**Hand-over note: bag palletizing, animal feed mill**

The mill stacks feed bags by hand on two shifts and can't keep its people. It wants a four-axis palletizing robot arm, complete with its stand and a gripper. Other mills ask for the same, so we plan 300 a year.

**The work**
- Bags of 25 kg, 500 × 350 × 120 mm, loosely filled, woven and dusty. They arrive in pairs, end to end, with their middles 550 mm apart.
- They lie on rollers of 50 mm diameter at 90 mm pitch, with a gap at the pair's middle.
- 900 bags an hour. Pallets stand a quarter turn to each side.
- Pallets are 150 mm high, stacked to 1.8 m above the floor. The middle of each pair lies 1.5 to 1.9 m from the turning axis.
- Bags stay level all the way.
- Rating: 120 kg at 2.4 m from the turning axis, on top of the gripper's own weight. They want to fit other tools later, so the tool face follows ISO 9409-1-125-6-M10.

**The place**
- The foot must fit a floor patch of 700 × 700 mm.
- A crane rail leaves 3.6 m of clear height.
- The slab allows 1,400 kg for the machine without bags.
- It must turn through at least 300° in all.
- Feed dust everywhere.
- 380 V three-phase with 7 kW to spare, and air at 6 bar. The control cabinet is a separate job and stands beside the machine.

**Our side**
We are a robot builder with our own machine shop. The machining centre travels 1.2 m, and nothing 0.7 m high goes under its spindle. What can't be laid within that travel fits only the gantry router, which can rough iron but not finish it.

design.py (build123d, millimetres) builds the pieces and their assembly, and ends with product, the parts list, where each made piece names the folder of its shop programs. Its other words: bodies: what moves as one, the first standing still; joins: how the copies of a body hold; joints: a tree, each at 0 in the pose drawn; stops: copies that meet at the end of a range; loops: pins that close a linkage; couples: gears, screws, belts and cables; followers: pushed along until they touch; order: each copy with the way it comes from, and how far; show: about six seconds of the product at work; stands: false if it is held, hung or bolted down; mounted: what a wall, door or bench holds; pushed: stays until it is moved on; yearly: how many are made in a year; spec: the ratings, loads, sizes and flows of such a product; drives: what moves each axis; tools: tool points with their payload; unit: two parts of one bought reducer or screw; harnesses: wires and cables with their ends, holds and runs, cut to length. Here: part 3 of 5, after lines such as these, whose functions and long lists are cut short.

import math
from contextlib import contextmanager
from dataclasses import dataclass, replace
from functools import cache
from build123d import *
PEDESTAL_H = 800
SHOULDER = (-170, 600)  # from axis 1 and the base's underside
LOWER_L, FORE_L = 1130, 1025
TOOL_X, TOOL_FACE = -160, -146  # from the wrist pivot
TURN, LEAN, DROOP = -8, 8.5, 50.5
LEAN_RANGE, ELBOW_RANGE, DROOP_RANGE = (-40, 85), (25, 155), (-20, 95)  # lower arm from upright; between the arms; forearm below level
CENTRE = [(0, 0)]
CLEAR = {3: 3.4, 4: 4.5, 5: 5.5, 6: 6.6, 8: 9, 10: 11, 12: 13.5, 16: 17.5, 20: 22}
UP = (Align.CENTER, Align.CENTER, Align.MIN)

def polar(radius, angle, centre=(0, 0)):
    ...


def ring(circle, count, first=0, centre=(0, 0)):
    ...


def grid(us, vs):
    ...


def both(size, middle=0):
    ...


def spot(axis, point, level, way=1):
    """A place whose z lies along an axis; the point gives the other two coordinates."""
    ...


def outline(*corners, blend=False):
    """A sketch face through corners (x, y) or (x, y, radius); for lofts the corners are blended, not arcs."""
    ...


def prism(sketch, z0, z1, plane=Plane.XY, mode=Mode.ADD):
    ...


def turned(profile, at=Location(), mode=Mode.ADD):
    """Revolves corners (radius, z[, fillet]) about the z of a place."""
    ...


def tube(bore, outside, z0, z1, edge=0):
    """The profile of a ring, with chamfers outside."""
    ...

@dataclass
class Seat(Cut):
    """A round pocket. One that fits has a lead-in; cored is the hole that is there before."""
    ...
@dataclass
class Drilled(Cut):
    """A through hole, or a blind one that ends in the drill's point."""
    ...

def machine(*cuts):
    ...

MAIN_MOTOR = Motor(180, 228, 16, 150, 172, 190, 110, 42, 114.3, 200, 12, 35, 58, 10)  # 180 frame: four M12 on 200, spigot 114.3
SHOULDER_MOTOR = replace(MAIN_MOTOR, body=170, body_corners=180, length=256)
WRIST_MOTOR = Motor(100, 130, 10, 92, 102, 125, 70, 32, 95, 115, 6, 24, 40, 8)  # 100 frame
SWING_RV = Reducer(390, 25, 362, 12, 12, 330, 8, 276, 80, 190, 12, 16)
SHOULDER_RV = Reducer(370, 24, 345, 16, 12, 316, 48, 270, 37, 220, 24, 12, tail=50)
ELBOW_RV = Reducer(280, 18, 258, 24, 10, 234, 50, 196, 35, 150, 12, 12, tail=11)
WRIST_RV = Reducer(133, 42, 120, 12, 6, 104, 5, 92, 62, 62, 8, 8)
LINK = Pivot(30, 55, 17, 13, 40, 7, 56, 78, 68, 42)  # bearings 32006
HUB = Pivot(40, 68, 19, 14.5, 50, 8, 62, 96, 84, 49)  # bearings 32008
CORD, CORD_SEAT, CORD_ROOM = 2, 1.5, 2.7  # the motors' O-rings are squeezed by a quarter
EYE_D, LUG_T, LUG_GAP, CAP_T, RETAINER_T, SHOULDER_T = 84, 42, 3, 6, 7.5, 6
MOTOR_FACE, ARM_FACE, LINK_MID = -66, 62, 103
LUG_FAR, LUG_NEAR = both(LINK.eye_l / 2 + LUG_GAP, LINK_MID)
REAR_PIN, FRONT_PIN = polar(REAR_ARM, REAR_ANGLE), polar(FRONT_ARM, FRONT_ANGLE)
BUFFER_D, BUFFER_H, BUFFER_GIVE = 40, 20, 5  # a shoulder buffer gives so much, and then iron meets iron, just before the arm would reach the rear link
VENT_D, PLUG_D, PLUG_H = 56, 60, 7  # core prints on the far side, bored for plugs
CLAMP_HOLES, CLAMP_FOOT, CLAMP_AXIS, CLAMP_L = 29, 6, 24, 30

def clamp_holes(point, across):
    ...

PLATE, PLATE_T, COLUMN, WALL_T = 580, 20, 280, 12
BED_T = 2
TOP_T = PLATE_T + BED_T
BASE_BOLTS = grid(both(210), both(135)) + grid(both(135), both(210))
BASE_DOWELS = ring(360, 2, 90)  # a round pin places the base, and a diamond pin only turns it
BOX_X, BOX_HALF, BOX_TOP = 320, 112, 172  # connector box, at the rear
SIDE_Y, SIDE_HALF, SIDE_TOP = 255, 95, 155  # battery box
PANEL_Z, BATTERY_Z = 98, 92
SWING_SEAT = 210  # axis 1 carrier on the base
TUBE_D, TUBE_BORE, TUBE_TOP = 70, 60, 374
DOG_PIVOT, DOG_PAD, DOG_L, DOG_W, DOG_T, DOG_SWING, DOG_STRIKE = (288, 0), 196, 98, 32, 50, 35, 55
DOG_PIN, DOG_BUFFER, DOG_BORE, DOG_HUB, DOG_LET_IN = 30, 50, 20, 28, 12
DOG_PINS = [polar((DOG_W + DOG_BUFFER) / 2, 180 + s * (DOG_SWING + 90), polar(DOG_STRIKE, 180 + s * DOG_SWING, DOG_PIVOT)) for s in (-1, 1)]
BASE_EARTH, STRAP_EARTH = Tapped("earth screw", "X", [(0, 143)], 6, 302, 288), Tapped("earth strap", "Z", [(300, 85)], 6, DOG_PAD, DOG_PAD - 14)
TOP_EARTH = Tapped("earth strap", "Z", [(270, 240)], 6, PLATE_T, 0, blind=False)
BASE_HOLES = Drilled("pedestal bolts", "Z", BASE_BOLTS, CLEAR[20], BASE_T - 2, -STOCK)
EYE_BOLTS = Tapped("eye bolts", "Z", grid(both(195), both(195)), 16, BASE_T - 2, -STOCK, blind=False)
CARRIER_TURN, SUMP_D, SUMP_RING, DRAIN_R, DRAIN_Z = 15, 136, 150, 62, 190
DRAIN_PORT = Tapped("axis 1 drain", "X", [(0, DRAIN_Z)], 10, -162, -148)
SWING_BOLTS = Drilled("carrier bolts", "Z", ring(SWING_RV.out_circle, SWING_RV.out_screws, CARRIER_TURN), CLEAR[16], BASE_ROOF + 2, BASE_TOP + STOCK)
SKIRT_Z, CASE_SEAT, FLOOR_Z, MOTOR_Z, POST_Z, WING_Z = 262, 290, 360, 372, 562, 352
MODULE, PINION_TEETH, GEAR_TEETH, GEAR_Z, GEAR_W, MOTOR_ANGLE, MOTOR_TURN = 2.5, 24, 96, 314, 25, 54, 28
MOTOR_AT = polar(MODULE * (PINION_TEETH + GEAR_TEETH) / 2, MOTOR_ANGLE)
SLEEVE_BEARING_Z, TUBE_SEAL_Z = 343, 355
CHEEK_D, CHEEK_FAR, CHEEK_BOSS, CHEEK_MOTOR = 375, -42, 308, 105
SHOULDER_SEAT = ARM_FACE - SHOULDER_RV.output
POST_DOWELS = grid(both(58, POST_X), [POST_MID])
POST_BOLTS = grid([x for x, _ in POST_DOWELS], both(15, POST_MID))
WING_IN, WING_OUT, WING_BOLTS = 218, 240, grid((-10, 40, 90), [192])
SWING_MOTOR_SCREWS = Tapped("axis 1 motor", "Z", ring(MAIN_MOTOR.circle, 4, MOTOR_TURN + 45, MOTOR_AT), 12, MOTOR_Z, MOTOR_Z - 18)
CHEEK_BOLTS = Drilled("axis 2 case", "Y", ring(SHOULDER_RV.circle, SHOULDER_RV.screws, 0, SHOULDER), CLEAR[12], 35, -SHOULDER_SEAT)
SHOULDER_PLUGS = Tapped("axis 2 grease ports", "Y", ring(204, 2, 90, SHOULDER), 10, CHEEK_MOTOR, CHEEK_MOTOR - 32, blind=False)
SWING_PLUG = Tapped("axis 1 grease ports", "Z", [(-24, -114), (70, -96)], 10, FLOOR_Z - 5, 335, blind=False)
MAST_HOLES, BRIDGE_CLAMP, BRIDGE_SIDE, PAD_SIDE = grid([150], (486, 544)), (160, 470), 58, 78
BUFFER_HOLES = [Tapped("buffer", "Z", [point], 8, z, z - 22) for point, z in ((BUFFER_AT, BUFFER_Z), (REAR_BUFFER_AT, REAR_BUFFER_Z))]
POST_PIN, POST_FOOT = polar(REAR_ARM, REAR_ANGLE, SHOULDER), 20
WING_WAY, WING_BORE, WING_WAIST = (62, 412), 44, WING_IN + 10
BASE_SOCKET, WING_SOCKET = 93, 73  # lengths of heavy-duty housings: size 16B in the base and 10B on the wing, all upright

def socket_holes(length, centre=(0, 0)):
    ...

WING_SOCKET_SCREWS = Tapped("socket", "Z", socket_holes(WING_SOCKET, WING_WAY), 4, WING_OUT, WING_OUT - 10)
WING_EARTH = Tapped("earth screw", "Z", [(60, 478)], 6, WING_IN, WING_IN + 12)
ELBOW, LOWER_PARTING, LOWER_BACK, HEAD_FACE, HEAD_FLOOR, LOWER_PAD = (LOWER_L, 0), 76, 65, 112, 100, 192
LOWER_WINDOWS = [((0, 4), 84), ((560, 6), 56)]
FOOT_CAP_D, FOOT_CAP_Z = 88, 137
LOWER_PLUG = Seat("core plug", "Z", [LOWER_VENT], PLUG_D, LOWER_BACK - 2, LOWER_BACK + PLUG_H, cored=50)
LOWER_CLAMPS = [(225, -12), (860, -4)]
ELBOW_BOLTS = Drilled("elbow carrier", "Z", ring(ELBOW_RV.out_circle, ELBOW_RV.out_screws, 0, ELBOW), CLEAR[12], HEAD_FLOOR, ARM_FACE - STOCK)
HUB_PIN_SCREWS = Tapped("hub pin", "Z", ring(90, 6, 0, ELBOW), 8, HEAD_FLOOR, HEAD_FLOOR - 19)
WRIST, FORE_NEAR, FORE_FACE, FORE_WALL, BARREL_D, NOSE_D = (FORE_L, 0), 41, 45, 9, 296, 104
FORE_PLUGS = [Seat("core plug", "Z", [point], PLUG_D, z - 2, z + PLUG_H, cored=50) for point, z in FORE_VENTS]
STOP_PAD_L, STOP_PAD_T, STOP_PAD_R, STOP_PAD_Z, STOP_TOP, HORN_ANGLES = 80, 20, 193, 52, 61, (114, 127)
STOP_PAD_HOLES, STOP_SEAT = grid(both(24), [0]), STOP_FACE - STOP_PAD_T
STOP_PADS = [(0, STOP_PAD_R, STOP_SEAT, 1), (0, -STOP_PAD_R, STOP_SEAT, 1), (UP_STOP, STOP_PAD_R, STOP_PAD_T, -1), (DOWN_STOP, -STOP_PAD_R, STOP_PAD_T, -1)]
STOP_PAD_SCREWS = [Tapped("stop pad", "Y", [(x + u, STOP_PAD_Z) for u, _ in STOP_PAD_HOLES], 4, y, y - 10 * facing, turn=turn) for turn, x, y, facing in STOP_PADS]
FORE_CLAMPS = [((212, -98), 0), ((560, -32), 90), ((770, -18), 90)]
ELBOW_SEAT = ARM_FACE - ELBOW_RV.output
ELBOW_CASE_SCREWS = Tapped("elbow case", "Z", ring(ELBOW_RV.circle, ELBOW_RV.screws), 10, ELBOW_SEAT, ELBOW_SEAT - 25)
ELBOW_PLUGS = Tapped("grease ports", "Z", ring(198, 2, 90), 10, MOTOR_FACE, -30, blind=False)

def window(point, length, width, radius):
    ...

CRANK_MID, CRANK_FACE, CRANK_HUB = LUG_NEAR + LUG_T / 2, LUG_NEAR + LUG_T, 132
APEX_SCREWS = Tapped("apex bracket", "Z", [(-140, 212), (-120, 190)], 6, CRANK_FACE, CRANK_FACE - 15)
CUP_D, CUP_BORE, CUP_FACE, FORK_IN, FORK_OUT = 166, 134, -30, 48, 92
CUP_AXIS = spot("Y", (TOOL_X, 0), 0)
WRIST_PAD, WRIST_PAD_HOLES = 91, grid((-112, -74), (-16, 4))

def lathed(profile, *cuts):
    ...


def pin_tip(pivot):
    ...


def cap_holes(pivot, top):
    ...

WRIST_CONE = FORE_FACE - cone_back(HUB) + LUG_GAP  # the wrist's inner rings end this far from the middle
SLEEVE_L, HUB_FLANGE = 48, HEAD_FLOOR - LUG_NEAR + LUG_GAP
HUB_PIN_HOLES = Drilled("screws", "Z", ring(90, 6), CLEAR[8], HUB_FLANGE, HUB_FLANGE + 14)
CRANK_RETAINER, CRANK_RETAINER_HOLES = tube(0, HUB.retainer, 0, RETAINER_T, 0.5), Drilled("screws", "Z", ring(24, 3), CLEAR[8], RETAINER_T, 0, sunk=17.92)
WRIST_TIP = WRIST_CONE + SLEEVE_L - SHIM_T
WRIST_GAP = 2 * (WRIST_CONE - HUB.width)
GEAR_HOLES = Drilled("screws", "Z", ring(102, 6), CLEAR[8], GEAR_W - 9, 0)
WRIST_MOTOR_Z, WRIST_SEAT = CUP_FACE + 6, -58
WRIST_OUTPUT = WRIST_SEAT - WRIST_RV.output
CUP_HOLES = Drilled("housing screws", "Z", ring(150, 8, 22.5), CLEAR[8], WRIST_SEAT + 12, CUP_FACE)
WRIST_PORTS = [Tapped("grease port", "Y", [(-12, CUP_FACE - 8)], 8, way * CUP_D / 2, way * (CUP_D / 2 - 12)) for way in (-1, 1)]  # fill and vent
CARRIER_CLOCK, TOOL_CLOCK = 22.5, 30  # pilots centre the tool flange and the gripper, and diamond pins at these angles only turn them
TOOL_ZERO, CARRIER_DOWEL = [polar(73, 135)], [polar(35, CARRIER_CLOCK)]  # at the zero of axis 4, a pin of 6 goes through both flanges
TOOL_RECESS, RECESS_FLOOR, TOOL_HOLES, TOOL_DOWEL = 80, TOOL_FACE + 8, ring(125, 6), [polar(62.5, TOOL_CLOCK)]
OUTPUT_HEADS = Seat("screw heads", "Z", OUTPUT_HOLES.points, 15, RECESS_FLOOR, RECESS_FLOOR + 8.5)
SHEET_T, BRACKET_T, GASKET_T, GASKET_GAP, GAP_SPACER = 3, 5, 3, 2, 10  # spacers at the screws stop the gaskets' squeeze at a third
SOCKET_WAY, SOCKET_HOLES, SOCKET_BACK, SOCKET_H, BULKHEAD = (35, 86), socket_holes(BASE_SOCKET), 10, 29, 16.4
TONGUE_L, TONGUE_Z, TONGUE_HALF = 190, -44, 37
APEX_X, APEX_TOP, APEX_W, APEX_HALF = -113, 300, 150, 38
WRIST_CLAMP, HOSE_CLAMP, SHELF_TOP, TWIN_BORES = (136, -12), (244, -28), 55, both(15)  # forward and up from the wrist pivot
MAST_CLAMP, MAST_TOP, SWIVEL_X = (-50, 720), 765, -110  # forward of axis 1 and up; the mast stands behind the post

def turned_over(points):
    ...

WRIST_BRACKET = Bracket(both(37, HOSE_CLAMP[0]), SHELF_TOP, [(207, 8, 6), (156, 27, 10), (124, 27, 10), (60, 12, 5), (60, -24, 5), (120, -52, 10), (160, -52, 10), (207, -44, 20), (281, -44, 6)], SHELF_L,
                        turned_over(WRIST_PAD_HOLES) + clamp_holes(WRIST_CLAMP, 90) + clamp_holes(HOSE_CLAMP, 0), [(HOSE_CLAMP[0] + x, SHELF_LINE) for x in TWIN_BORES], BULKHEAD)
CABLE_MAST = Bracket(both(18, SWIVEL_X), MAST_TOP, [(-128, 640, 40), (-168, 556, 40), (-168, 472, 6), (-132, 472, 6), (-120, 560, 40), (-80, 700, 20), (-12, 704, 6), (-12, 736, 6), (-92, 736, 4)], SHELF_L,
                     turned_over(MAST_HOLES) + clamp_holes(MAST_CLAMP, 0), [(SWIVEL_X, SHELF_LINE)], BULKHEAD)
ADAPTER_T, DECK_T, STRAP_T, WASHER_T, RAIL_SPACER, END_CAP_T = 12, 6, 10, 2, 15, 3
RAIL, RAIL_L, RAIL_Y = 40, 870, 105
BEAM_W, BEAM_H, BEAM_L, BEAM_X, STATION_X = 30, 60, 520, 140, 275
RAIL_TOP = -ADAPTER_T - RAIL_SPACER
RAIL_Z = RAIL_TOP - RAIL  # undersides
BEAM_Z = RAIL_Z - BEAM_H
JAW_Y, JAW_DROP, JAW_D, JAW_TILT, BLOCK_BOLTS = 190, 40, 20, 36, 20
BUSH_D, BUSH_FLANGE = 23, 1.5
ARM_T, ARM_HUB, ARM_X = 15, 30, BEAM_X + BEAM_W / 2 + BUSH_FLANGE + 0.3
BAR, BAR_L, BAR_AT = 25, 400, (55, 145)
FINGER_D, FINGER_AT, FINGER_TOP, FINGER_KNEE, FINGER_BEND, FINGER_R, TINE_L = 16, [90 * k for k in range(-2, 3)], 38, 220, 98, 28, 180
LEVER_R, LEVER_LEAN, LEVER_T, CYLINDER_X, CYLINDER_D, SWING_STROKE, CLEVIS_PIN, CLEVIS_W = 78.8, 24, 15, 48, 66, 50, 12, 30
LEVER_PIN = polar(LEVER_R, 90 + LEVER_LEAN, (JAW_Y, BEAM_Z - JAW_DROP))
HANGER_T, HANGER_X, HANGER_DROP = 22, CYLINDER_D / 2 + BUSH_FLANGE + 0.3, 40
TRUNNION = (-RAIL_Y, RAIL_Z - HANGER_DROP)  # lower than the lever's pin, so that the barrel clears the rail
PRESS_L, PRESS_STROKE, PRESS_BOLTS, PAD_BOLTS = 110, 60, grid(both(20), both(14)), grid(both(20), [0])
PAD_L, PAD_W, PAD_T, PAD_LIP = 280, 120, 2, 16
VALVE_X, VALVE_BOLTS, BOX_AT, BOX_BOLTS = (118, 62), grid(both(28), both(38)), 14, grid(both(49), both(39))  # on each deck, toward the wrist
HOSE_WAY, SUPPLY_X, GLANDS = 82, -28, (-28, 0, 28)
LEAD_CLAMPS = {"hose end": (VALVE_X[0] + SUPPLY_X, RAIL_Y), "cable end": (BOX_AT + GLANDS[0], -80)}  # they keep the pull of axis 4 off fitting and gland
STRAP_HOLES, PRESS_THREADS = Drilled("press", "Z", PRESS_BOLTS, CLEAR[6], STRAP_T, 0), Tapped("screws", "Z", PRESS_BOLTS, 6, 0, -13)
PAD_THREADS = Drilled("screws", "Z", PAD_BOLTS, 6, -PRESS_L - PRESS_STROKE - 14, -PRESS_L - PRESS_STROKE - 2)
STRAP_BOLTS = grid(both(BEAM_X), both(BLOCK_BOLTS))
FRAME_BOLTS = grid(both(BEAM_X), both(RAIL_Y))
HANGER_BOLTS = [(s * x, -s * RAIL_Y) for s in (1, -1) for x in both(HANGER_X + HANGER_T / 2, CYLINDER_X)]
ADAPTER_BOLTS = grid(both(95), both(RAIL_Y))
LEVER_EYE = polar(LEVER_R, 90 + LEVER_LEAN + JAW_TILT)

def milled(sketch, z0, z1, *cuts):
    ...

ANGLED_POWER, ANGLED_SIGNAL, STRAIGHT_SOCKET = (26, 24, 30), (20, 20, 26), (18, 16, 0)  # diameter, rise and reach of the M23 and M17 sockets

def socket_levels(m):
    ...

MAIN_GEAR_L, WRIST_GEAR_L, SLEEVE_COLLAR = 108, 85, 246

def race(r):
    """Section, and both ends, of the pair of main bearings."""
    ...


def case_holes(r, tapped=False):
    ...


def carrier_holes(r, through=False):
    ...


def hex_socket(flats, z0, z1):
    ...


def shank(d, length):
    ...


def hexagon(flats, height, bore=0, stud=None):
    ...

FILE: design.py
def lock_nut(d, flats, height):
    with BuildPart() as nut:
        add(hexagon(flats, height))
        turned([(0, height), (0.47 * flats, height), (0.4 * flats, height + 0.3 * d), (0, height + 0.3 * d)])
        Hole(d / 2)
    return nut.part


def o_ring(bore):
    with BuildPart() as cord:
        Torus((bore + CORD) / 2, CORD / 2)
    return cord.part


def port_screw(d):
    with BuildPart() as screw:
        turned([*shank(d, d), (d / 2, 0), (0, 0)])
        hex_socket(d / 2, -0.4 * d, 0)
    return screw.part


def make_buffer():
    return lathed([*shank(8, 20), (4, 0), (BUFFER_D / 2, 0), (BUFFER_D / 2, BUFFER_H, 5), (0, BUFFER_H)])


def make_stop_pad():
    return milled(window((0, 0), STOP_PAD_L, 18, 3), 0, STOP_PAD_T, Drilled("screws", "Z", STOP_PAD_HOLES, CLEAR[4], 2, 0), Seat("heads", "Z", STOP_PAD_HOLES, 8, STOP_PAD_T, 2))


def cup_plug(d):
    """A steel cup in a rubber skin, 0.3 larger than its bore like a shaft seal. Its rim stands on z = 0."""
    r = d / 2 + 0.15
    return lathed([(r - 2, 0), (r - 0.8, 0), (r, 1.5), (r, PLUG_H, 1), (0, PLUG_H), (0, PLUG_H - 2), (r - 2, PLUG_H - 2)])


def make_bush():
    return lathed([(JAW_D / 2 + 0.035, -20), (BUSH_D / 2 - 0.5, -20), (BUSH_D / 2, -19), (BUSH_D / 2, 0), (15, 0), (15, BUSH_FLANGE), (JAW_D / 2 + 0.035, BUSH_FLANGE)])


# ---------------------------------------------------------------- bought: cable holders, sockets and pneumatics
def cable_clamp(*bores, saddle=0, rider=0):
    """It stands on z = 0 with its screws along x and one cable, or two, along y. A rider lies in a second tier."""
    with BuildPart() as clamp:
        prism(window((0, 0), 2 * CLAMP_HOLES + 14, CLAMP_L, 4), 0, CLAMP_FOOT)
        if saddle:
            prism(window((0, 0), 44, saddle, 8), 0, 3)
        top = CLAMP_AXIS + (CLAMP_AXIS + rider / 2 if rider else max(bores) / 2) + 5
        prism(outline((-22, 1), (22, 1), (22, top, max(bores) / 3), (-22, top, max(bores) / 3)), *both(CLAMP_L / 2), Plane.XZ)
        machine(*[Drilled("cable", "Y", [(x, CLAMP_AXIS)], bore, CLAMP_L, -CLAMP_L) for x, bore in zip(TWIN_BORES if bores[1:] else [0], bores)],
                *[Drilled("hose", "Y", [(0, 2 * CLAMP_AXIS)], rider, CLAMP_L, -CLAMP_L)] * bool(rider), Drilled("screws", "Z", clamp_holes((0, 0), 0), CLEAR[6], CLAMP_FOOT, 0))
    return clamp.part


TRUNK_D, BRANCH_D, CONDUIT_D, HOSE_D, BUS_D, MOUTH_R = 29, 23, 34, 8, 6.1, 36
HOOD_H, HOOD_AXIS, HOOD_FLOOR, HOOD_MOUTH = 52, 27, 4, 44  # from the socket's rim, and along the conduit from its middle
UNION_H, UNION_STUD, BUS_SOCKET_H, BUS_STUD = 16, 20, 8, 15


def make_hose_clamp():
    """Bell mouths under it set the least radius on which the gripper's cable and hose can bend."""
    mouths = [(spot("Y", (x, CLAMP_AXIS), -CLAMP_L / 2, -1), [polar(MOUTH_R, 180 - angle, (bore / 2 + MOUTH_R, 0)) for angle in (0, 27, 54)]) for x, bore in zip(TWIN_BORES, (BUS_D, HOSE_D))]
    with BuildPart() as clamp:
        for wall, mode in ((2, Mode.ADD), (0, Mode.SUBTRACT)):
            for place, flare in mouths:
                first, middle, last = [(r + wall, z) for r, z in flare]
                section = Face(Wire([Edge.make_three_point_arc(first, middle, last), *Wire.make_polygon([last, (0, last[1]), (0, 0), first], close=False).edges()]))
                revolve(place * (Plane.XZ * section), Axis.Z.located(place), mode=mode)
        add(cable_clamp(BUS_D, HOSE_D))
    return clamp.part

def heavy_socket(length, insert, back):
    """A bulkhead housing with its insert and the two levers that hold the hood down."""
    with BuildPart() as socket:
        prism(window((0, 0), 43, length + 20, 4), 0, 4)
        prism(window((0, 0), 43, length, 6), 4, SOCKET_H)
        prism(window((0, 0), 34, insert, 3), -back, 0)
        prism(window((0, 0), 35, length - 8, 3), 20, SOCKET_H, mode=Mode.SUBTRACT)
        for y in both(length / 2 - 16):
            turned(tube(0, 7, *both(28), 1), spot("X", (y, 14), 0))
        machine(Drilled("screws", "Z", socket_holes(length), CLEAR[4], 4, 0))
    return socket.part


def make_socket():
    return heavy_socket(BASE_SOCKET, 84, SHEET_T + SOCKET_BACK)


def make_wing_socket():
    return heavy_socket(WING_SOCKET, 44, 4)


def make_hood():
    """The plug of the arm's harness, on its socket's rim; the conduit is screwed into its mouth, toward -x."""
    mouth = spot("X", (0, HOOD_AXIS), 0, -1)
    with BuildPart() as hood:
        prism(window((0, 0), 43, WING_SOCKET, 6), 0, HOOD_H)
        fillet(hood.faces().sort_by(Axis.Z)[-1].edges(), 3)
        prism(window((0, 0), 34.92, WING_SOCKET - 8.08, 3), -8, 0)
        turned(tube(0, 42, 0, HOOD_MOUTH, 1), mouth)
        turned(tube(0, CONDUIT_D, HOOD_FLOOR, HOOD_MOUTH), mouth, Mode.SUBTRACT)
    return hood.part


def make_wing_grommet():
    r, neck = WING_BORE / 2 + 0.2, BRANCH_D / 2
    return lathed([(neck, 22, 1), (neck + 4, 22, 1), (neck + 6, 3), (r + 4, 3, 2), (r + 4, 0), (r, 0), (r, -7), (r - 1, -9), (r - 4, -9), (r - 4, -1), (neck + 3, 0), (neck, 10)])


def make_tube_boot():
    """It lines the tube's rim, and lets bundle and hose turn in its neck."""
    r = TUBE_BORE / 2 + 0.2
    return lathed([(r - 3, -20), (r - 1, -20), (r, -18), (r, -4), (r + 2, 0), (TUBE_D / 2, 0), (TUBE_D / 2, 9, 3), (r - 3, 9, 3)])


def make_bus_socket():
    """M12, put through the shelf from the harness's side."""
    return hexagon(19, BUS_SOCKET_H, stud=(16, BUS_STUD))


def make_air_swivel():
    """The hose turns in the stud's end; the elbow on top points along x."""
    with BuildPart() as swivel:
        add(hexagon(19, UNION_H, stud=(16, UNION_STUD)))
        turned(tube(0, 15, UNION_H - 1, UNION_H + 16, 2))
        turned(tube(0, 14, 0, 22, 1), spot("X", (0, UNION_H + 8), 0))
    return swivel.part


def make_air_union():
    return hexagon(19, UNION_H, HOSE_D, (16, UNION_STUD))


CLEVIS_REACH, BARREL_BACK, BARREL_FRONT, SWING_PORTS = math.dist(TRUNNION, LEVER_PIN), -160, 22, (-42, -138)
REED = Rot(Z=40) * spot("Y", (0, -60), CYLINDER_D / 2 - 4)  # over the piston when the jaw is shut
# A pilot check valve in each rear port keeps the jaw shut when air is lost; only pressure at the front port lets it open
PORT_D, PORT_PITCH, PORT_FACE, PILOT_H, CHECK_H = 13.16, 1.337, CYLINDER_D / 2 - 2, 10, 24  # G 1/4
THROTTLE_SCREW = tube(0, 7, 0, 15, 1)  # at each port the air leaves through a throttle, which is set to the drive's speed
CHECK_PORT = spot("Y", (0, SWING_PORTS[1]), PORT_FACE)
PRESS_PORTS = [(10, -30), (-10, -92)]
VALVE_SIZE, JUNCTION_SIZE = (80, 60, 42), (115, 65, 55)


def make_reed_switch():
    return milled(window((0, 0), 8, 26, 1), 0, 7)


def make_swing_cylinder_barrel():
    """Along z from its trunnions; the ports are on +y."""
    r = CYLINDER_D / 2
    with BuildPart() as barrel:
        turned([(0, BARREL_BACK), (r, BARREL_BACK, 3), (r, BARREL_BACK + 36), (r - 3, BARREL_BACK + 36), (r - 3, -56), (r, -56), (r, BARREL_FRONT, 2), (10.04, BARREL_FRONT),
                (10.04, -50), (25, -50), (25, -70 - SWING_STROKE), (0, -70 - SWING_STROKE)])
        for way in (-1, 1):
            turned([(0, 20), (14, 20), (14, r), (JAW_D / 2 - 0.025, r), (JAW_D / 2 - 0.025, r + 19), (JAW_D / 2 - 1, r + 20), (0, r + 20)], spot("X", (0, 0), 0, way))
        turned(tube(0, 13, r - 4, r + 14, 1), spot("Y", (0, SWING_PORTS[0]), 0))
        turned(tube(0, 9, 0, 14), spot("Z", (0, PORT_FACE + PILOT_H), SWING_PORTS[0], -1))  # the tee's branch for the pilot hose
        turned(THROTTLE_SCREW, spot("X", (PORT_FACE + PILOT_H, SWING_PORTS[0]), 0))
        machine(Seat("port face", "Y", [(0, SWING_PORTS[1])], 22, r, PORT_FACE), Drilled("port", "Y", [(0, SWING_PORTS[1])], PORT_D, PORT_FACE, PORT_FACE - 11))
        add(REED * make_reed_switch(), mode=Mode.SUBTRACT)
        machine(Drilled("end cap", "Z", ring(46, 4, 45), 8, BARREL_BACK, BARREL_BACK + 12))
    return barrel.part


def make_check_valve():
    """The hose comes in at its top, the pilot at its side."""
    with BuildPart() as valve:
        add(hexagon(17, CHECK_H - 6, stud=(PORT_D, 9)))
        turned(tube(0, 13, CHECK_H - 7, CHECK_H, 1))
        turned(tube(0, 9, 0, 14), spot("Y", (0, PILOT_H), 0, -1))
        turned(THROTTLE_SCREW, spot("X", (0, PILOT_H), 0))
    return valve.part


def make_swing_cylinder_rod():
    with BuildPart() as rod:
        turned([(0, -70 - SWING_STROKE), (24.96, -70 - SWING_STROKE), (24.96, -50 - SWING_STROKE), (10, -50 - SWING_STROKE), (10, CLEVIS_REACH - 40), (0, CLEVIS_REACH - 40)])
        prism(window((0, 0), CLEVIS_W, 24, 3), CLEVIS_REACH - 52, CLEVIS_REACH + 15)
        prism(window((0, 0), LEVER_T + 1, 30, 0), CLEVIS_REACH - 30, CLEVIS_REACH + 16, mode=Mode.SUBTRACT)
        machine(Drilled("pin", "X", [(0, CLEVIS_REACH)], CLEVIS_PIN, 16, -16))
    return rod.part


def make_press_cylinder_body():
    with BuildPart() as body:
        prism(window((0, 0), 112, 48, 5), -PRESS_L, 0)
        for port in PRESS_PORTS:
            prism(window(port, 12, 12, 3), 50, HOSE_WAY + 6, Plane.YZ)  # throttle elbows
        machine(Drilled("guides", "Z", grid(both(39), [0]), 16.08, -PRESS_L, -4), Drilled("rod", "Z", CENTRE, 16.08, -PRESS_L, -40),
                Drilled("bore", "Z", CENTRE, 32, -22, -36 - PRESS_STROKE), PRESS_THREADS)
    return body.part


def make_press_cylinder_slide():
    """Drawn right out."""
    foot = PAD_THREADS.end
    with BuildPart() as slide:
        prism(window((0, 0), 110, 44, 5), PAD_THREADS.start, foot)
        turned([(0, foot), (8, foot), (8, -36 - PRESS_STROKE), (15.96, -36 - PRESS_STROKE), (15.96, -22 - PRESS_STROKE), (0, -22 - PRESS_STROKE)])
        with Locations((-39, 0, foot), (39, 0, foot)):
            Cylinder(8, PRESS_L - 6, align=UP)
        machine(PAD_THREADS)
    return slide.part


def make_valve_block():
    with BuildPart() as valves:
        prism(window((0, 0), 68, 88, 4), 0, 6)
        prism(window((0, 0), *VALVE_SIZE[:2], 2), 0, 24)
        for x in (-26, 0, 26):
            prism(window((x, 0), 22, VALVE_SIZE[1], 2), 24, VALVE_SIZE[2])
        machine(Drilled("screws", "Z", VALVE_BOLTS, CLEAR[4], 6, 0))
    return valves.part


def make_junction_box():
    with BuildPart() as box:
        prism(window((0, 0), *JUNCTION_SIZE[:2], 5), 0, JUNCTION_SIZE[2])
        # the lid's seam and its four screws
        length, width, height = JUNCTION_SIZE
        prism(window((0, 0), length + 2, width + 2, 5) - window((0, 0), length - 2, width - 2, 4), height - 14, height - 13, mode=Mode.SUBTRACT)
        machine(Seat("lid screws", "Z", grid(both(length / 2 - 8), both(width / 2 - 8)), 8, height, height - 3))
        for x in both(BOX_BOLTS[-1][0]):
            prism(window((x, 0), 12, width + 25, 4), 0, 6)
        for x in GLANDS:
            turned([(0, 0), (11, 0), (11, 18, 5), (0, 18)], spot("Y", (x, CLAMP_AXIS), -JUNCTION_SIZE[1] / 2, -1))
        machine(Drilled("screws", "Z", BOX_BOLTS, CLEAR[4], 6, 0))
    return box.part


# ---------------------------------------------------------------- where the links stand
BASE = Pos(0, 0, PEDESTAL_H)
TURRET = BASE * Rot(Z=TURN)
ARM = TURRET * Plane.XZ.location  # x to the rear, y up, z toward the links
ELBOW_AT = polar(LOWER_L, 90 + LEAN, SHOULDER)
WRIST_AT = polar(FORE_L, 180 + DROOP, ELBOW_AT)
LOWER = ARM * Pos(*SHOULDER) * Rot(Z=90 + LEAN)
CRANK = ARM * Pos(*ELBOW_AT)
FORE = CRANK * Rot(Z=180 + DROOP)
HAND = ARM * Pos(*WRIST_AT)
ROD = CRANK * Pos(*FRONT_PIN, LINK_MID) * Rot(Z=180 + DROOP)
BOW = CRANK * Pos(*REAR_PIN, LINK_MID) * Rot(Z=LEAN - 90)
CUP = HAND * CUP_AXIS
TOOL = CUP * Pos(0, 0, TOOL_FACE)
FLIP = Rot(X=180)
QUARTERS = [Rot(Z=90 * k) for k in range(4)]


# ---------------------------------------------------------------- putting it together: each copy's place, body, joins and step
# Screws in tapped holes get medium threadlocker, and the faces of carriers, caps and pin heads a liquid flange sealant; neither is listed as a join
PLACES, BODIES, JOINS, BENCHES = {}, {"ground": []}, [], [[]]
JOINTS, LOOPS, MOTORS, SOCKETS, HOLDS = [], [], {}, {}, {}
UNDER_RING, RING_T = 0.7, 1.6


def at(place, *point):
    return [round(v, 4) for v in (place * Pos(*point)).position]


def way(place, *direction):
    return [round(v, 7) for v in (place * Pos(*(direction or (0, 0, 1)))).position - place.position]


def copy(name, body, place, **joins):
    PLACES.setdefault(name, []).append(place)
    label = f"{name}-{len(PLACES[name])}"
    BODIES.setdefault(body, []).append(label)
    JOINS.extend([label, other, kind] for kind, others in joins.items() for other in ([others] if isinstance(others, str) else others))
    return label


def step(place, travel, *copies):
    """The copies come in along the z of a place, from its back if the travel is negative."""
    BENCHES[-1].append({"put": list(copies), "from": way(place, 0, 0, math.copysign(1, travel)), "travel": abs(travel)})
    return copies


def put(name, body, place, travel, along=None, **joins):
    return step(along or place, travel, copy(name, body, place, **joins))[0]


def put_all(name, body, frame, places, travel, **joins):
    return step(frame * places[0], travel, *[copy(name, body, frame * place, **joins) for place in places])


def screws(size, body, frame, places, kind="Screw"):
    return put_all(f"{kind} {size}", body, frame, places, int(size.split("x")[1]) + 3)


def spots(points, level, facing=1, axis="Z"):
    return [spot(axis, point, level, facing) for point in points]


@contextmanager
def aside(name, place, travel):
    """What is put within this block is built on a bench, and then goes in as one."""
    BENCHES.append([])
    yield
    name = f"{name} {sum(s.get('group', '').startswith(name) for s in BENCHES[0]) + 1}"
    BENCHES[0].append({"group": name, "steps": BENCHES.pop()})
    step(place, travel, "@" + name)


def joint(name, on, moves, place, span=None, kind="hinge", **more):
    JOINTS.append({"name": name, "type": kind, "on": on, "moves": moves, "at": at(place), "axis": way(place), **({"range": list(span)} if span else {}), **more})


def reducer(name, r, case_body, case, carrier_body, carrier):
    section, first, last = race(r)
    return [copy(f"{name} reducer case", case_body, case), copy(f"{name} reducer carrier", carrier_body, carrier), copy(f"{name} reducer seal", case_body, case),
            *[copy(f"{name} main bearing", case_body, case * Pos(Z=z)) for z in (first, last - section)], copy(f"{name} reducer O-ring", case_body, case)]


def motor(axis, body, frame, swivel=0, phase=0):
    """Lays a motor on the bench; its sockets stand on the frame's x side."""
    m, size = {2: (SHOULDER_MOTOR, "Shoulder"), 4: (WRIST_MOTOR, "Wrist")}.get(axis, (MAIN_MOTOR, "Main"))
    kinds = [("Straight socket", STRAIGHT_SOCKET)] * 2 if axis == 4 else [(f"{size} power socket", ANGLED_POWER), (f"{size} encoder socket", ANGLED_SIGNAL)]
    SOCKETS[axis] = []
    for (name, (_, rise, reach)), z in zip(kinds, socket_levels(m)):
        foot = frame * spot("X", (0, z), m.body / 2) * Rot(Z=swivel)
        SOCKETS[axis].append((copy(name, body, foot), foot * (spot("X", (0, rise), reach) if reach else Pos(Z=rise))))
    MOTORS[axis] = [copy(f"{size} motor stator", body, frame), copy(f"{size} motor rotor", f"rotor {axis}", frame * Rot(Z=phase))]
    step(frame, 50, *MOTORS[axis], copy(f"{size} motor brake", body, frame), copy(f"{size} motor encoder", body, frame), *[socket for socket, _ in SOCKETS[axis]])
    put("Small O-ring" if axis == 4 else "O-ring", body, frame * Pos(Z=CORD_SEAT / 2), m.shaft_l + 5)
    joint(f"rotor {axis}", body, f"rotor {axis}", frame)


def geared_motor(axis, name, body, frame, swivel=0):
    m, length, screw, fixing = (WRIST_MOTOR, WRIST_GEAR_L, "M8x55", "M6x20") if axis == 4 else (MAIN_MOTOR, MAIN_GEAR_L, "M8x60", "M12x30")
    with aside("motor", frame, -length - 10):
        motor(axis, body, frame, swivel)
        put(f"{name} input gear", f"rotor {axis}", frame, m.shaft_l)
        screws(screw, f"rotor {axis}", frame, [Pos(Z=length - 9)])
    screws(fixing, body, frame, spots(ring(m.circle, 4, 45), -m.flange_t, -1))


def bearings(size, pivot, casting, eye_body, pin_body, eye, gap=SHOULDER_T):
    """Presses both cups into an eye, and shuts a cone in behind each seal; the place is the middle of its shoulder, with z away from the first seal."""
    near, far, forked = eye * FLIP * Pos(Z=gap / 2), eye * Pos(Z=gap / 2), gap > SHOULDER_T
    for place in (near, far):
        put(f"{size} bearing cup", eye_body, place, 35, press=casting)
        if place is near or forked:
            put(f"{size} bearing cone", pin_body, place, 35)
            put(f"{size} seal", eye_body, place * Pos(Z=pivot.width + 0.5 + pivot.seal) * FLIP, -15, press=casting)


def second_cone(size, pin_body, eye):
    """The pin guides the spacer and the cone on the cap's side."""
    put(f"{size} spacer", pin_body, eye * Pos(Z=-SHOULDER_T / 2), 40)
    put(f"{size} bearing cone", pin_body, eye * Pos(Z=SHOULDER_T / 2), 35)


def close_pivot(size, pivot, eye_body, pin_body, end, face, retainer=None, points=CENTRE):
    put(retainer or f"{size} retainer", pin_body, end, 20)
    screws("M8x25", pin_body, end, spots(points, RETAINER_T), "Sunk screw")
    put(f"{size} cap", eye_body, face, 15)
    screws("M5x16", eye_body, face, cap_holes(pivot, CAP_T).places(), "Button screw")


def link(name, body, frame, length, lugs):
    """A levelling link, pinned to two lugs; each lug is a body and the place of its inner face."""
    eyes = [frame * FLIP, frame * Pos(X=length)]
    with aside(body, frame * Rot(X=-90 if body == "rear link" else 90), 120):
        casting = put(name, body, frame, 50)
        for eye, (pin_body, _) in zip(eyes, lugs):
            bearings("Link", LINK, casting, body, pin_body, eye)
    for eye, (pin_body, lug) in zip(eyes, lugs):
        put("Link pin", pin_body, lug, -100)
        screws("M5x16", pin_body, lug, spots(ring(LINK.circle, 4, 45), -LUG_T - CAP_T, -1), "Button screw")
        second_cone("Link", pin_body, eye)
        close_pivot("Link", LINK, body, pin_body, lug * Pos(Z=pin_tip(LINK) + 0.5), eye * Pos(Z=LINK.eye_l / 2))


def hold(label, place):
    return {"by": label, "at": at(place, 0, 0, CLAMP_AXIS), "along": way(place, 0, 1, 0)}


def earth_screw(body, frame, hole):
    """A toothed washer bites through the paint, and a ring terminal lies between it and the head. Gives the washer and the ring's place."""
    washer, = put_all("Earth washer", body, frame, hole.places(), 15)
    screws("M6x12", body, frame, hole.places(UNDER_RING + RING_T))
    return washer, frame * hole.places(UNDER_RING)[0]


def bulkhead(name, body, place, sheet):
    return put(name, body, place, 25), put("Union nut", body, place * Pos(Z=-sheet) * FLIP, 25)


def clamp(size, body, place, sheet=0):
    """On a casting its screws go into tapped holes; on sheet they take nuts."""
    label = put(size, body, place, 30)
    screws("M6x20" if sheet else "M6x16", body, place, spots(clamp_holes((0, 0), 0), CLAMP_FOOT), "Button screw")
    if sheet:
        put_all("Lock nut M6", body, place, spots(clamp_holes((0, 0), 0), -sheet, -1), 14)
    return hold(label, place)


# pedestal
weldment = [put("Foot plate", "ground", Pos(), 50)]
gussets = [put("Gusset", "ground", turn * Rot(Z=45) * Pos(0, WALL_T / 2, PLATE_T) * Plane.XZ.location, 50, BASE, weld=weldment) for turn in QUARTERS]
walls = [put("Column wall", "ground", turn * Pos(0, WALL_T - COLUMN / 2, PLATE_T) * Plane.XZ.location, 150, weld=[*weldment, gussets[k - 1], gussets[k - 2]]) for k, turn in enumerate(QUARTERS)]
put("Top plate", "ground", BASE * Pos(Z=-TOP_T), 50, weld=gussets + walls)
for name, point in zip(("Base dowel", "Diamond dowel"), BASE_DOWELS):
    put(name, "ground", BASE * Pos(*point, -BED_T), 25, press="Top plate-1")
BENCHES[0].append({"put": [copy("Base bed", "ground", BASE * Pos(Z=-BED_T), glue="Top plate-1")], "in_place": "poured"})

# axis 1: the reducer's carrier stands on the base, and its case carries the turret
SWING_CASE = TURRET * Pos(Z=CASE_SEAT) * Rot(Z=MOTOR_ANGLE + 15) * FLIP
GEAR = TURRET * Rot(Z=MOTOR_ANGLE)
with aside("foot", BASE, 100):
    put("Base", "ground", BASE, 50)
    put("Cable tube", "ground", BASE, -400, press="Base-1")
    put("Sump O-ring", "ground", BASE * Pos(Z=SWING_SEAT - CORD_SEAT / 2), 180)
    put_all("Drain plug", "ground", BASE, DRAIN_PORT.places(-1.5), 15)
    with aside("turret", BASE, 200):
        put("Turret", "turret", TURRET, 50)
        put("Tube seal", "turret", TURRET * Pos(Z=TUBE_SEAL_Z + 10) * FLIP, 150, press="Turret-1")
        with aside("swing reducer", BASE, -150):
            step(BASE, 50, *reducer("Swing", SWING_RV, "turret", SWING_CASE, "ground", BASE * Pos(Z=CASE_SEAT) * Rot(Z=CARRIER_TURN) * FLIP), copy("Swing input sleeve", "centre gear", GEAR))
            put("Centre gear", "centre gear", GEAR * Pos(Z=GEAR_Z), 50)
            screws("M8x25", "centre gear", GEAR * Pos(Z=GEAR_Z), GEAR_HOLES.places())
            put("Gear spacer", "centre gear", GEAR * Pos(Z=GEAR_Z + GEAR_HOLES.start), 30)
            step(BASE, 15, copy("Sleeve bearing", "turret", GEAR * Pos(Z=SLEEVE_BEARING_Z)), copy("Sleeve bearing inner ring", "centre gear", GEAR * Pos(Z=SLEEVE_BEARING_Z), press="Swing input sleeve-1"))
        screws("M12x45", "turret", SWING_CASE, case_holes(SWING_RV).places())
    screws("M16x80", "ground", BASE, SWING_BOLTS.places())
for point in BASE_BOLTS:
    put("Base bolt", "ground", BASE * spot("Z", point, -TOP_T, -1), 105)
    put("Base washer", "ground", BASE * Pos(*point, BASE_HOLES.start), 48)
    put("Base nut", "ground", BASE * Pos(*point, BASE_HOLES.start + 3), 45)
for x, y in EYE_BOLTS.points:
    put("Eye bolt", "ground", BASE * Pos(x, y, EYE_BOLTS.start) * Rot(Z=math.copysign(45, x * y)), 30)
DOG = BASE * Pos(*DOG_PIVOT, DOG_PAD)
put_all("Dog pin", "ground", BASE, spots(DOG_PINS, DOG_PAD - DOG_T), 55, press="Base-1")
for n, point in enumerate(DOG_PINS, 1):
    put("Dog buffer", "ground", BASE * Pos(*point, DOG_PAD), 55, press=f"Dog pin-{n}")
put("Stop dog", "dog", DOG * Pos(Z=0.1), 10)
put("Dog screw", "ground", DOG * Pos(Z=-DOG_LET_IN), 65)
put_all("Buffer", "turret", TURRET, [hole.places()[0] for hole in BUFFER_HOLES], 40)
put_all("Post dowel", "turret", ARM, spots(POST_DOWELS, POST_Z - 12, axis="Y"), 20, press="Turret-1")
put_all("Grease plug", "turret", TURRET, SWING_PLUG.places(), 20)
put_all("Grease plug", "turret", TURRET, SHOULDER_PLUGS.places(), 20)
put("Rear post", "turret", ARM, 50, BASE)
screws("M10x40", "turret", ARM, spots(POST_BOLTS, POST_Z + POST_FOOT, axis="Y"))
joint("swing", "ground", "turret", BASE, both(180, -TURN))
joint("centre gear", "turret", "centre gear", GEAR * Pos(Z=GEAR_Z))
joint("dog", "ground", "dog", DOG, both(DOG_SWING))

# axis 2: the case sits in the turret's cheek, and the carrier holds the lower arm
SHOULDER_CASE = ARM * Pos(*SHOULDER, SHOULDER_SEAT)
with aside("lower arm", ARM, 120):
    put("Lower arm", "lower arm", LOWER, 50)
    put("Foot cap", "lower arm", LOWER * Pos(*LOWER_WINDOWS[0][0], FOOT_CAP_Z), 45, press="Lower arm-1")
    put_all("Core plug", "lower arm", LOWER, LOWER_PLUG.places(-LOWER_PLUG.depth), 15, press="Lower arm-1")
    put_all("Carrier spigot", "lower arm", LOWER, spots([(0, 0), ELBOW], ARM_FACE, -1), 20, press="Lower arm-1")
    step(ARM, -50, *reducer("Shoulder", SHOULDER_RV, "turret", SHOULDER_CASE, "lower arm", LOWER * Pos(Z=SHOULDER_SEAT)))
    screws("M12x100", "lower arm", LOWER * Pos(Z=SHOULDER_SEAT), carrier_holes(SHOULDER_RV, through=True).places())
screws("M12x80", "turret", TURRET, CHEEK_BOLTS.places())
# The controller also keeps the forearm within its range from level, so shoulder and elbow can't each run right through with the other still
BETWEEN_ARMS = 90 + LEAN - DROOP
joint("shoulder", "turret", "lower arm", SHOULDER_CASE, [lean - LEAN for lean in LEAN_RANGE], after={"elbow": 80 - BETWEEN_ARMS})
geared_motor(2, "Shoulder", "turret", ARM * Pos(*SHOULDER, -CHEEK_MOTOR), swivel=20)
SWING_MOTOR = TURRET * Pos(*MOTOR_AT, MOTOR_Z) * Rot(Z=MOTOR_TURN + 90) * FLIP
IN_MESH = 180 / PINION_TEETH + MOTOR_TURN - MOTOR_ANGLE
with aside("motor", BASE, 80):
    motor(1, "turret", SWING_MOTOR, swivel=-125, phase=IN_MESH)
    put("Pinion", "rotor 1", SWING_MOTOR * Rot(Z=IN_MESH), MAIN_MOTOR.shaft_l)
    put("Link retainer", "rotor 1", SWING_MOTOR * Pos(Z=MAIN_MOTOR.shaft_l), 20)
    screws("M8x25", "rotor 1", SWING_MOTOR, [Pos(Z=MAIN_MOTOR.shaft_l + RETAINER_T)], "Sunk screw")
screws("M12x30", "turret", TURRET, SWING_MOTOR_SCREWS.places(MAIN_MOTOR.flange_t))

# axis 3: case and motor sit in the forearm, and the carrier is held by the lower arm
with aside("forearm", ARM, -60):
    put("Forearm", "forearm", FORE, 50)
    put_all("Core plug", "forearm", FORE, [seat.places(-seat.depth)[0] for seat in FORE_PLUGS], 15, press="Forearm-1")
    step(ARM, 90, *reducer("Elbow", ELBOW_RV, "forearm", FORE * Pos(Z=ELBOW_SEAT), "lower arm", LOWER * Pos(*ELBOW, ELBOW_SEAT)))
    screws("M10x40", "forearm", FORE, ELBOW_CASE_SCREWS.places(ELBOW_RV.flange_t))
    bearings("Hub", HUB, "Forearm-1", "forearm", "wrist", FORE * Pos(*WRIST), WRIST_GAP)
    for (turn, x, y, facing), holes in zip(STOP_PADS, STOP_PAD_SCREWS):
        put("Stop pad", "forearm", FORE * Rot(Z=turn) * spot("Y", (x, STOP_PAD_Z), y, facing), 15)
        screws("M4x10", "forearm", FORE, holes.places(2))
    put_all("Grease plug", "forearm", FORE, ELBOW_PLUGS.places(), 20)
screws("M12x60", "lower arm", LOWER, ELBOW_BOLTS.places())
joint("elbow", "lower arm", "forearm", FORE * FLIP, [angle - BETWEEN_ARMS for angle in ELBOW_RANGE], after={"shoulder": 30 - LEAN})
geared_motor(3, "Elbow", "forearm", FORE * Pos(Z=MOTOR_FACE) * Rot(Z=90), swivel=160)

# bell crank, on a pin at the elbow
HUB_FOOT, HUB_EYE = LOWER * Pos(*ELBOW, LUG_NEAR - LUG_GAP), CRANK * Pos(Z=LUG_NEAR + HUB.eye_l / 2)
put("Hub pin", "lower arm", HUB_FOOT, 30)
screws("M8x30", "lower arm", LOWER, HUB_PIN_SCREWS.places(HUB_PIN_HOLES.depth))
with aside("bell crank", ARM, 70):
    put("Bell crank", "bell crank", CRANK, 50)
    bearings("Hub", HUB, "Bell crank-1", "bell crank", "lower arm", HUB_EYE)
second_cone("Hub", "lower arm", HUB_EYE)
close_pivot("Hub", HUB, "bell crank", "lower arm", HUB_FOOT * Pos(Z=pin_tip(HUB) + 0.5), CRANK * Pos(Z=LUG_NEAR + HUB.eye_l), "Crank retainer", CRANK_RETAINER_HOLES.points)
joint("bell crank", "lower arm", "bell crank", HUB_FOOT)

# wrist and axis 4
WRIST_CASE = CUP * Pos(Z=WRIST_SEAT) * FLIP
with aside("wrist", HAND * Rot(Y=-90), 150):
    put("Wrist housing", "wrist", HAND, 50)
    with aside("tool drive", CUP, -180):
        put("Motor flange", "wrist", CUP, 50)
        for port in WRIST_PORTS:
            put_all("Port screw", "wrist", CUP, port.places(-2), 15)
        step(CUP, -30, *reducer("Tool", WRIST_RV, "wrist", WRIST_CASE, "tool", WRIST_CASE))
        screws("M6x55", "wrist", WRIST_CASE, case_holes(WRIST_RV).places())
        joint("wrist", "forearm", "wrist", HAND)
        geared_motor(4, "Tool", "wrist", CUP * Pos(Z=WRIST_MOTOR_Z) * Rot(Z=90) * FLIP)
    screws("M8x30", "wrist", CUP, CUP_HOLES.places())
    with aside("tool flange", CUP, -20):
        put("Carrier dowel", "tool", CUP * Pos(*CARRIER_DOWEL[0], WRIST_OUTPUT) * Rot(Z=CARRIER_CLOCK + 90), 15, press=put("Tool flange", "tool", CUP, 20))
    screws("M8x25", "tool", CUP, OUTPUT_HEADS.places(-OUTPUT_HEADS.depth))
put("Wrist shaft", "wrist", HAND * FLIP, -190)
screws("M5x16", "wrist", HAND, spots(ring(HUB.circle, 4, 45), FORK_OUT + CAP_T), "Button screw")
put("Wrist sleeve", "wrist", HAND * FLIP * Pos(Z=WRIST_CONE), 70)
put("Preload shim", "wrist", HAND * FLIP * Pos(Z=WRIST_TIP), 20)
close_pivot("Hub", HUB, "wrist", "wrist", HAND * FLIP * Pos(Z=WRIST_CONE + SLEEVE_L), HAND * FLIP * Pos(Z=FORK_OUT))
screws("M6x12", "wrist", HAND, spots(WRIST_PAD_HOLES, WRIST_PAD), "Button screw")
joint("tool", "wrist", "tool", TOOL, both(360))

# both parallelograms
link("Rear link", "rear link", BOW, LOWER_L, [("bell crank", CRANK * Pos(*REAR_PIN, LUG_NEAR) * FLIP), ("turret", ARM * Pos(*POST_PIN, LUG_FAR))])
link("Front rod", "front rod", ROD, FORE_L, [("bell crank", CRANK * Pos(*FRONT_PIN, LUG_NEAR) * FLIP), ("wrist", HAND * Pos(*FRONT_PIN, LUG_FAR))])
joint("rear link", "turret", "rear link", BOW * Pos(X=LOWER_L))
joint("front rod", "bell crank", "front rod", ROD)
LOOPS += [{"between": ["rear link", "bell crank"], "at": at(BOW), "axis": way(ARM)}, {"between": ["front rod", "wrist"], "at": at(ROD, FORE_L, 0, 0), "axis": way(ARM)}]

# earth screws, cable mast, wing and clamps
WING, MAST, SHELF = ARM * Pos(*WING_WAY, WING_OUT), ARM * Rot(Y=180), HAND * Pos(Z=-WRIST_PAD) * Rot(Y=180)
APEX, SWIVEL = CRANK * Pos(APEX_X, APEX_TOP, CRANK_FACE + BRACKET_T) * Rot(Y=180), MAST * spot("Y", *CABLE_MAST.leg_holes, MAST_TOP) * Rot(Z=205)
GROMMET, MOUTH = ARM * spot("Z", WING_WAY, WING_IN, -1), WING * spot("X", (0, SOCKET_H + HOOD_AXIS), -HOOD_FLOOR, -1)

RINGS = {"base": earth_screw("ground", BASE, BASE_EARTH), "strap": earth_screw("ground", BASE, STRAP_EARTH), "pedestal": earth_screw("ground", BASE * Pos(Z=-TOP_T), TOP_EARTH)}
put("Tube boot", "ground", BASE * Pos(Z=TUBE_TOP), 30, press="Cable tube-1")
with aside("mast", BASE, 320):
    put("Cable mast", "turret", MAST, 20)
    HOLDS["mast"] = clamp("Cable clamp", "turret", MAST * Pos(*MAST_CLAMP, BRACKET_T), BRACKET_T)
    bulkhead("Air swivel", "turret", SWIVEL, BRACKET_T)
screws("M6x16", "turret", MAST, spots(turned_over(MAST_HOLES), BRACKET_T), "Button screw")
HOLDS["bridge"] = clamp("Branch clamp", "turret", TURRET * spot("Y", BRIDGE_CLAMP, -BRIDGE_SIDE, -1) * Rot(Z=90))
with aside("wing", ARM, 60):
    HOLDS["grommet"] = {"by": put("Wing grommet", "turret", GROMMET, 15, press=put("Cable wing", "turret", ARM, 20)), "at": at(GROMMET, 0, 0, 16), "along": way(GROMMET)}
screws("M10x35", "turret", ARM, spots(WING_BOLTS, WING_Z + POST_FOOT, axis="Y"))
RINGS["wing"] = earth_screw("turret", ARM, WING_EARTH)
put("Wing socket", "turret", WING, 20)
screws("M4x12", "turret", ARM, WING_SOCKET_SCREWS.places(4))
HOLDS["hood"] = {"by": put("Hood", "turret", WING * Pos(Z=SOCKET_H), 20), "at": at(MOUTH, 0, 0, 32), "along": way(MOUTH)}
for k, point in enumerate(LOWER_CLAMPS):
    HOLDS[f"lower {k + 1}"] = clamp("Saddle clamp", "lower arm", LOWER * Pos(*point, LOWER_PAD) * Rot(Z=90))
with aside("apex bracket", BASE, 60):
    put("Apex bracket", "bell crank", APEX, 20)
    HOLDS["apex"] = clamp("Conduit clamp", "bell crank", APEX * spot("Y", (0, CRANK_FACE + BRACKET_T - APEX_W), 0), BRACKET_T)
screws("M6x16", "bell crank", CRANK, APEX_SCREWS.places(BRACKET_T), "Button screw")
for k, (point, across) in enumerate(FORE_CLAMPS):
    HOLDS[f"fore {k + 1}"] = clamp("Conduit clamp", "forearm", FORE * spot("Z", point, MOTOR_FACE, -1) * Rot(Z=across))

# gripper: two bag stations, each with two jaws and a press
HALVES, ALONG = [Rot(), Rot(Z=180)], Plane.YZ.location
STATIONS = [TOOL * half * Pos(X=-STATION_X) for half in HALVES]
SIDES = [station * half for station in STATIONS for half in HALVES]
DECK_TOP, BAR_Y, ARM_PINS = RAIL_TOP + DECK_T, -ARM_HUB - BAR / 2, both(ARM_X + ARM_T / 2)
CYLINDER = Plane((CYLINDER_X, *TRUNNION), (-1, 0, 0), (0, LEVER_PIN[0] - TRUNNION[0], LEVER_PIN[1] - TRUNNION[1])).location
JAW = Pos(0, JAW_Y, BEAM_Z - JAW_DROP) * ALONG * Rot(Z=-JAW_TILT)
VALVES, JUNCTION = [station * Pos(x, 0, DECK_TOP) for station, x in zip(STATIONS, VALVE_X)], STATIONS[0] * Pos(BOX_AT, 0, DECK_TOP)


def washers(frame, points, level, facing=1):
    """Large washers bridge the slots of rails and beams; gives the places on top of them."""
    put_all("Slot washer", "tool", frame, spots(points, level, facing), 20)
    return spots(points, level + facing * WASHER_T, facing)


def bushed(name, place, comes, travel):
    with aside(name.lower(), comes, travel):
        put("Bush", "tool", place, 25, press=put(name, "tool", place, 20))


def jaw_drive(n, side):
    body, frame = f"jaw {n}", side * JAW
    with aside("cylinder", side * CYLINDER, -250):
        barrel, _ = step(side * CYLINDER, 20, copy("Swing cylinder barrel", f"barrel {n}", side * CYLINDER), copy("Swing cylinder rod", f"piston {n}", side * CYLINDER))
        put("Reed switch", f"barrel {n}", side * CYLINDER * REED, 10, clamp=barrel)
        put("Check valve", f"barrel {n}", side * CYLINDER * CHECK_PORT, 15)
        for sign, turn in ((-1, Rot()), (1, Rot(Y=180))):
            hanger = side * Pos(CYLINDER_X + sign * HANGER_X, *TRUNNION) * ALONG * turn
            bushed("Hanger", hanger, hanger, -30)
    lever = put("Jaw lever", body, frame * Pos(Z=CYLINDER_X - LEVER_T / 2), -40, TOOL)
    eye = frame * Pos(*LEVER_EYE, CYLINDER_X - CLEVIS_W / 2 - 0.1)
    put("Clevis screw", f"piston {n}", eye, 49)
    put("Lock nut M10", f"piston {n}", eye * FLIP, 20)
    screws("M8x60", "tool", side, spots(HANGER_BOLTS[:2], DECK_TOP))
    for sign, turn in ((1, Rot()), (-1, Rot(Y=180))):
        bushed("Bearing block", side * Pos(sign * (BEAM_X + BEAM_W / 2), JAW_Y, BEAM_Z - JAW_DROP) * ALONG * turn, TOOL, -30)
    screws("M8x80", "tool", side, washers(side, grid(both(BEAM_X), both(BLOCK_BOLTS, JAW_Y)), RAIL_Z))
    return lever


def jaw(n, side, lever):
    body, frame = f"jaw {n}", side * JAW
    shaft = put("Jaw shaft", body, frame, 360 * (-1) ** n)
    arms = [put("Swing arm", body, frame * Pos(Z=z - ARM_T / 2), math.copysign(25, z)) for z in ARM_PINS]
    for hub, z in zip([*arms, lever], [*ARM_PINS, CYLINDER_X]):
        put("Cross pin", body, frame * spot("Y", (0, z), -22.5), 60, press=[shaft, hub])
    bars = step(frame * Rot(X=90), 10, *[copy("Finger bar", body, frame * Pos(x, BAR_Y)) for x in BAR_AT])
    screws("M8x40", body, frame, spots(grid(BAR_AT, ARM_PINS), BAR_Y - BAR / 2, -1, "Y"))
    fingers = step(frame * ALONG, 130, *[copy("Finger", body, frame * Pos(0, BAR_Y, z)) for z in FINGER_AT])
    step(frame * Rot(X=90), 30, *[copy("Finger pin", body, frame * spot("Y", (BAR_AT[0], z), BAR_Y - 12), press=[bars[0], finger]) for z, finger in zip(FINGER_AT, fingers)])
    joint(body, "tool", body, frame)
    joint(f"barrel {n}", "tool", f"barrel {n}", side * CYLINDER * ALONG)
    joint(f"grip {n}", f"barrel {n}", f"piston {n}", side * CYLINDER, (0, SWING_STROKE), "slide")
    LOOPS.append({"between": [f"piston {n}", body], "at": at(frame, *LEVER_EYE, CYLINDER_X), "axis": way(frame)})


with aside("adapter", TOOL, -30):
    put("Adapter plate", "tool", TOOL, 20)
    put("Centring plug", "tool", TOOL, 20, press="Adapter plate-1")
    put("Tool dowel", "tool", TOOL * Pos(*TOOL_DOWEL[0]) * Rot(Z=TOOL_CLOCK + 90), 20, press="Adapter plate-1")
screws("M10x30", "tool", TOOL, spots(TOOL_HOLES, -ADAPTER_T, -1), "Sunk screw")
with aside("gripper", TOOL, -100):
    put_all("Rail", "tool", TOOL, [half * Pos(0, -RAIL_Y, RAIL_Z + RAIL / 2) for half in HALVES], 20)
    for n, station in enumerate(STATIONS, 1):
        put_all("Cross beam", "tool", station, [Pos(x, 0, BEAM_Z + BEAM_H / 2) * Rot(Z=90) for x in both(BEAM_X)], -20)
        for (k, x), side in grid(enumerate(both(BEAM_X)), (-1, 1)):
            put("End cap", "tool", station * spot("Y", (x, BEAM_Z + BEAM_H / 2), side * BEAM_L / 2, side), 15, press=f"Cross beam-{2 * n - 1 + k}")
        press = station * Pos(Z=BEAM_Z - STRAP_T)
        with aside("press", TOOL, -30):
            put("Strap", "tool", press, 20)
            step(press, -20, copy("Press cylinder body", "tool", press), copy("Press cylinder slide", f"press {n}", press))
            screws("M6x20", "tool", press, STRAP_HOLES.places())
            put("Press plate", f"press {n}", press * Pos(Z=PAD_THREADS.start), -20)
            screws("M6x12", f"press {n}", press, PAD_THREADS.places(PAD_T), "Button screw")
        screws("M8x90", "tool", station, washers(station, STRAP_BOLTS, RAIL_Z))
        put_all("Lock nut M8", "tool", press, spots(STRAP_BOLTS, 0, -1), 22)
        put("Deck", "tool", station * Pos(Z=RAIL_TOP), 20)
        screws("M8x120", "tool", station, spots(FRAME_BOLTS, DECK_TOP))
        put_all("Lock nut M8", "tool", station, washers(station, FRAME_BOLTS, BEAM_Z, -1), 20)
        joint(f"press {n}", "tool", f"press {n}", press, (0, PRESS_STROKE), "slide")
    levers = [jaw_drive(n, side) for n, side in enumerate(SIDES, 1)]
    for n, side in enumerate(SIDES, 1):
        jaw(n, side, levers[n - 1])
    for valves in VALVES:
        with aside("valves", TOOL, 20):
            put("Valve block", "tool", valves, 20)
        screws("M4x12", "tool", valves, spots(VALVE_BOLTS, 6))
    put("Junction box", "tool", JUNCTION, 20)
    screws("M4x12", "tool", JUNCTION, spots(BOX_BOLTS, 6))
    HOLDS.update({name: clamp(size, "tool", STATIONS[0] * Pos(*point, DECK_TOP)) for (name, point), size in zip(LEAD_CLAMPS.items(), ("Air clamp", "Lead clamp"))})
    put_all("Rail spacer", "tool", TOOL, spots(ADAPTER_BOLTS, RAIL_TOP), 20)
for x, y in ADAPTER_BOLTS:  # each comes in beside the wrist, and is then let down
    BENCHES[0].append({"put": [copy("Screw M8x80", "tool", TOOL * Pos(x, y))], "path": [way(TOOL, 0, 0, 120), way(TOOL, 0, 3 * y, 0)]})
LAST_NUT = put_all("Lock nut M8", "tool", TOOL, washers(TOOL, ADAPTER_BOLTS, RAIL_Z, -1), 20)[-1]

# shelf for the gripper's cable and hose
BUS_SOCKET, WRIST_UNION = [SHELF * spot("Y", point, SHELF_TOP) for point in WRIST_BRACKET.leg_holes]
with aside("hose bracket", ARM, -30):
    put("Wrist bracket", "wrist", SHELF, 20)
    bulkhead("Air union", "wrist", WRIST_UNION, BRACKET_T)
    bulkhead("Bus socket", "wrist", BUS_SOCKET, BRACKET_T)
    HOLDS["wrist"] = clamp("Conduit clamp", "wrist", SHELF * Pos(*WRIST_CLAMP, BRACKET_T) * Rot(Z=90), BRACKET_T)
    twin = clamp("Hose clamp", "wrist", SHELF * Pos(*HOSE_CLAMP, BRACKET_T), BRACKET_T)["by"]
    HOLDS.update({name: hold(twin, SHELF * Pos(HOSE_CLAMP[0] + x, HOSE_CLAMP[1], BRACKET_T)) for name, x in zip(("cable", "hose"), TWIN_BORES)})
screws("M6x16", "wrist", SHELF, spots(turned_over(WRIST_PAD_HOLES), BRACKET_T), "Button screw")

# The turret's harness is let down through axis 1, bare contacts first. Then these are pushed into the sockets, the tongue's clamp is closed, and the base's two boxes are shut.
PANEL, COVER = BASE * spot("X", (0, PANEL_Z), BOX_X + GASKET_GAP), BASE * spot("Y", (0, BATTERY_Z), SIDE_Y + GASKET_GAP)
TONGUE_FOOT, INLETS = PANEL * Pos(Y=TONGUE_Z) * FLIP, {"power": "Power socket", "signal": "Socket"}
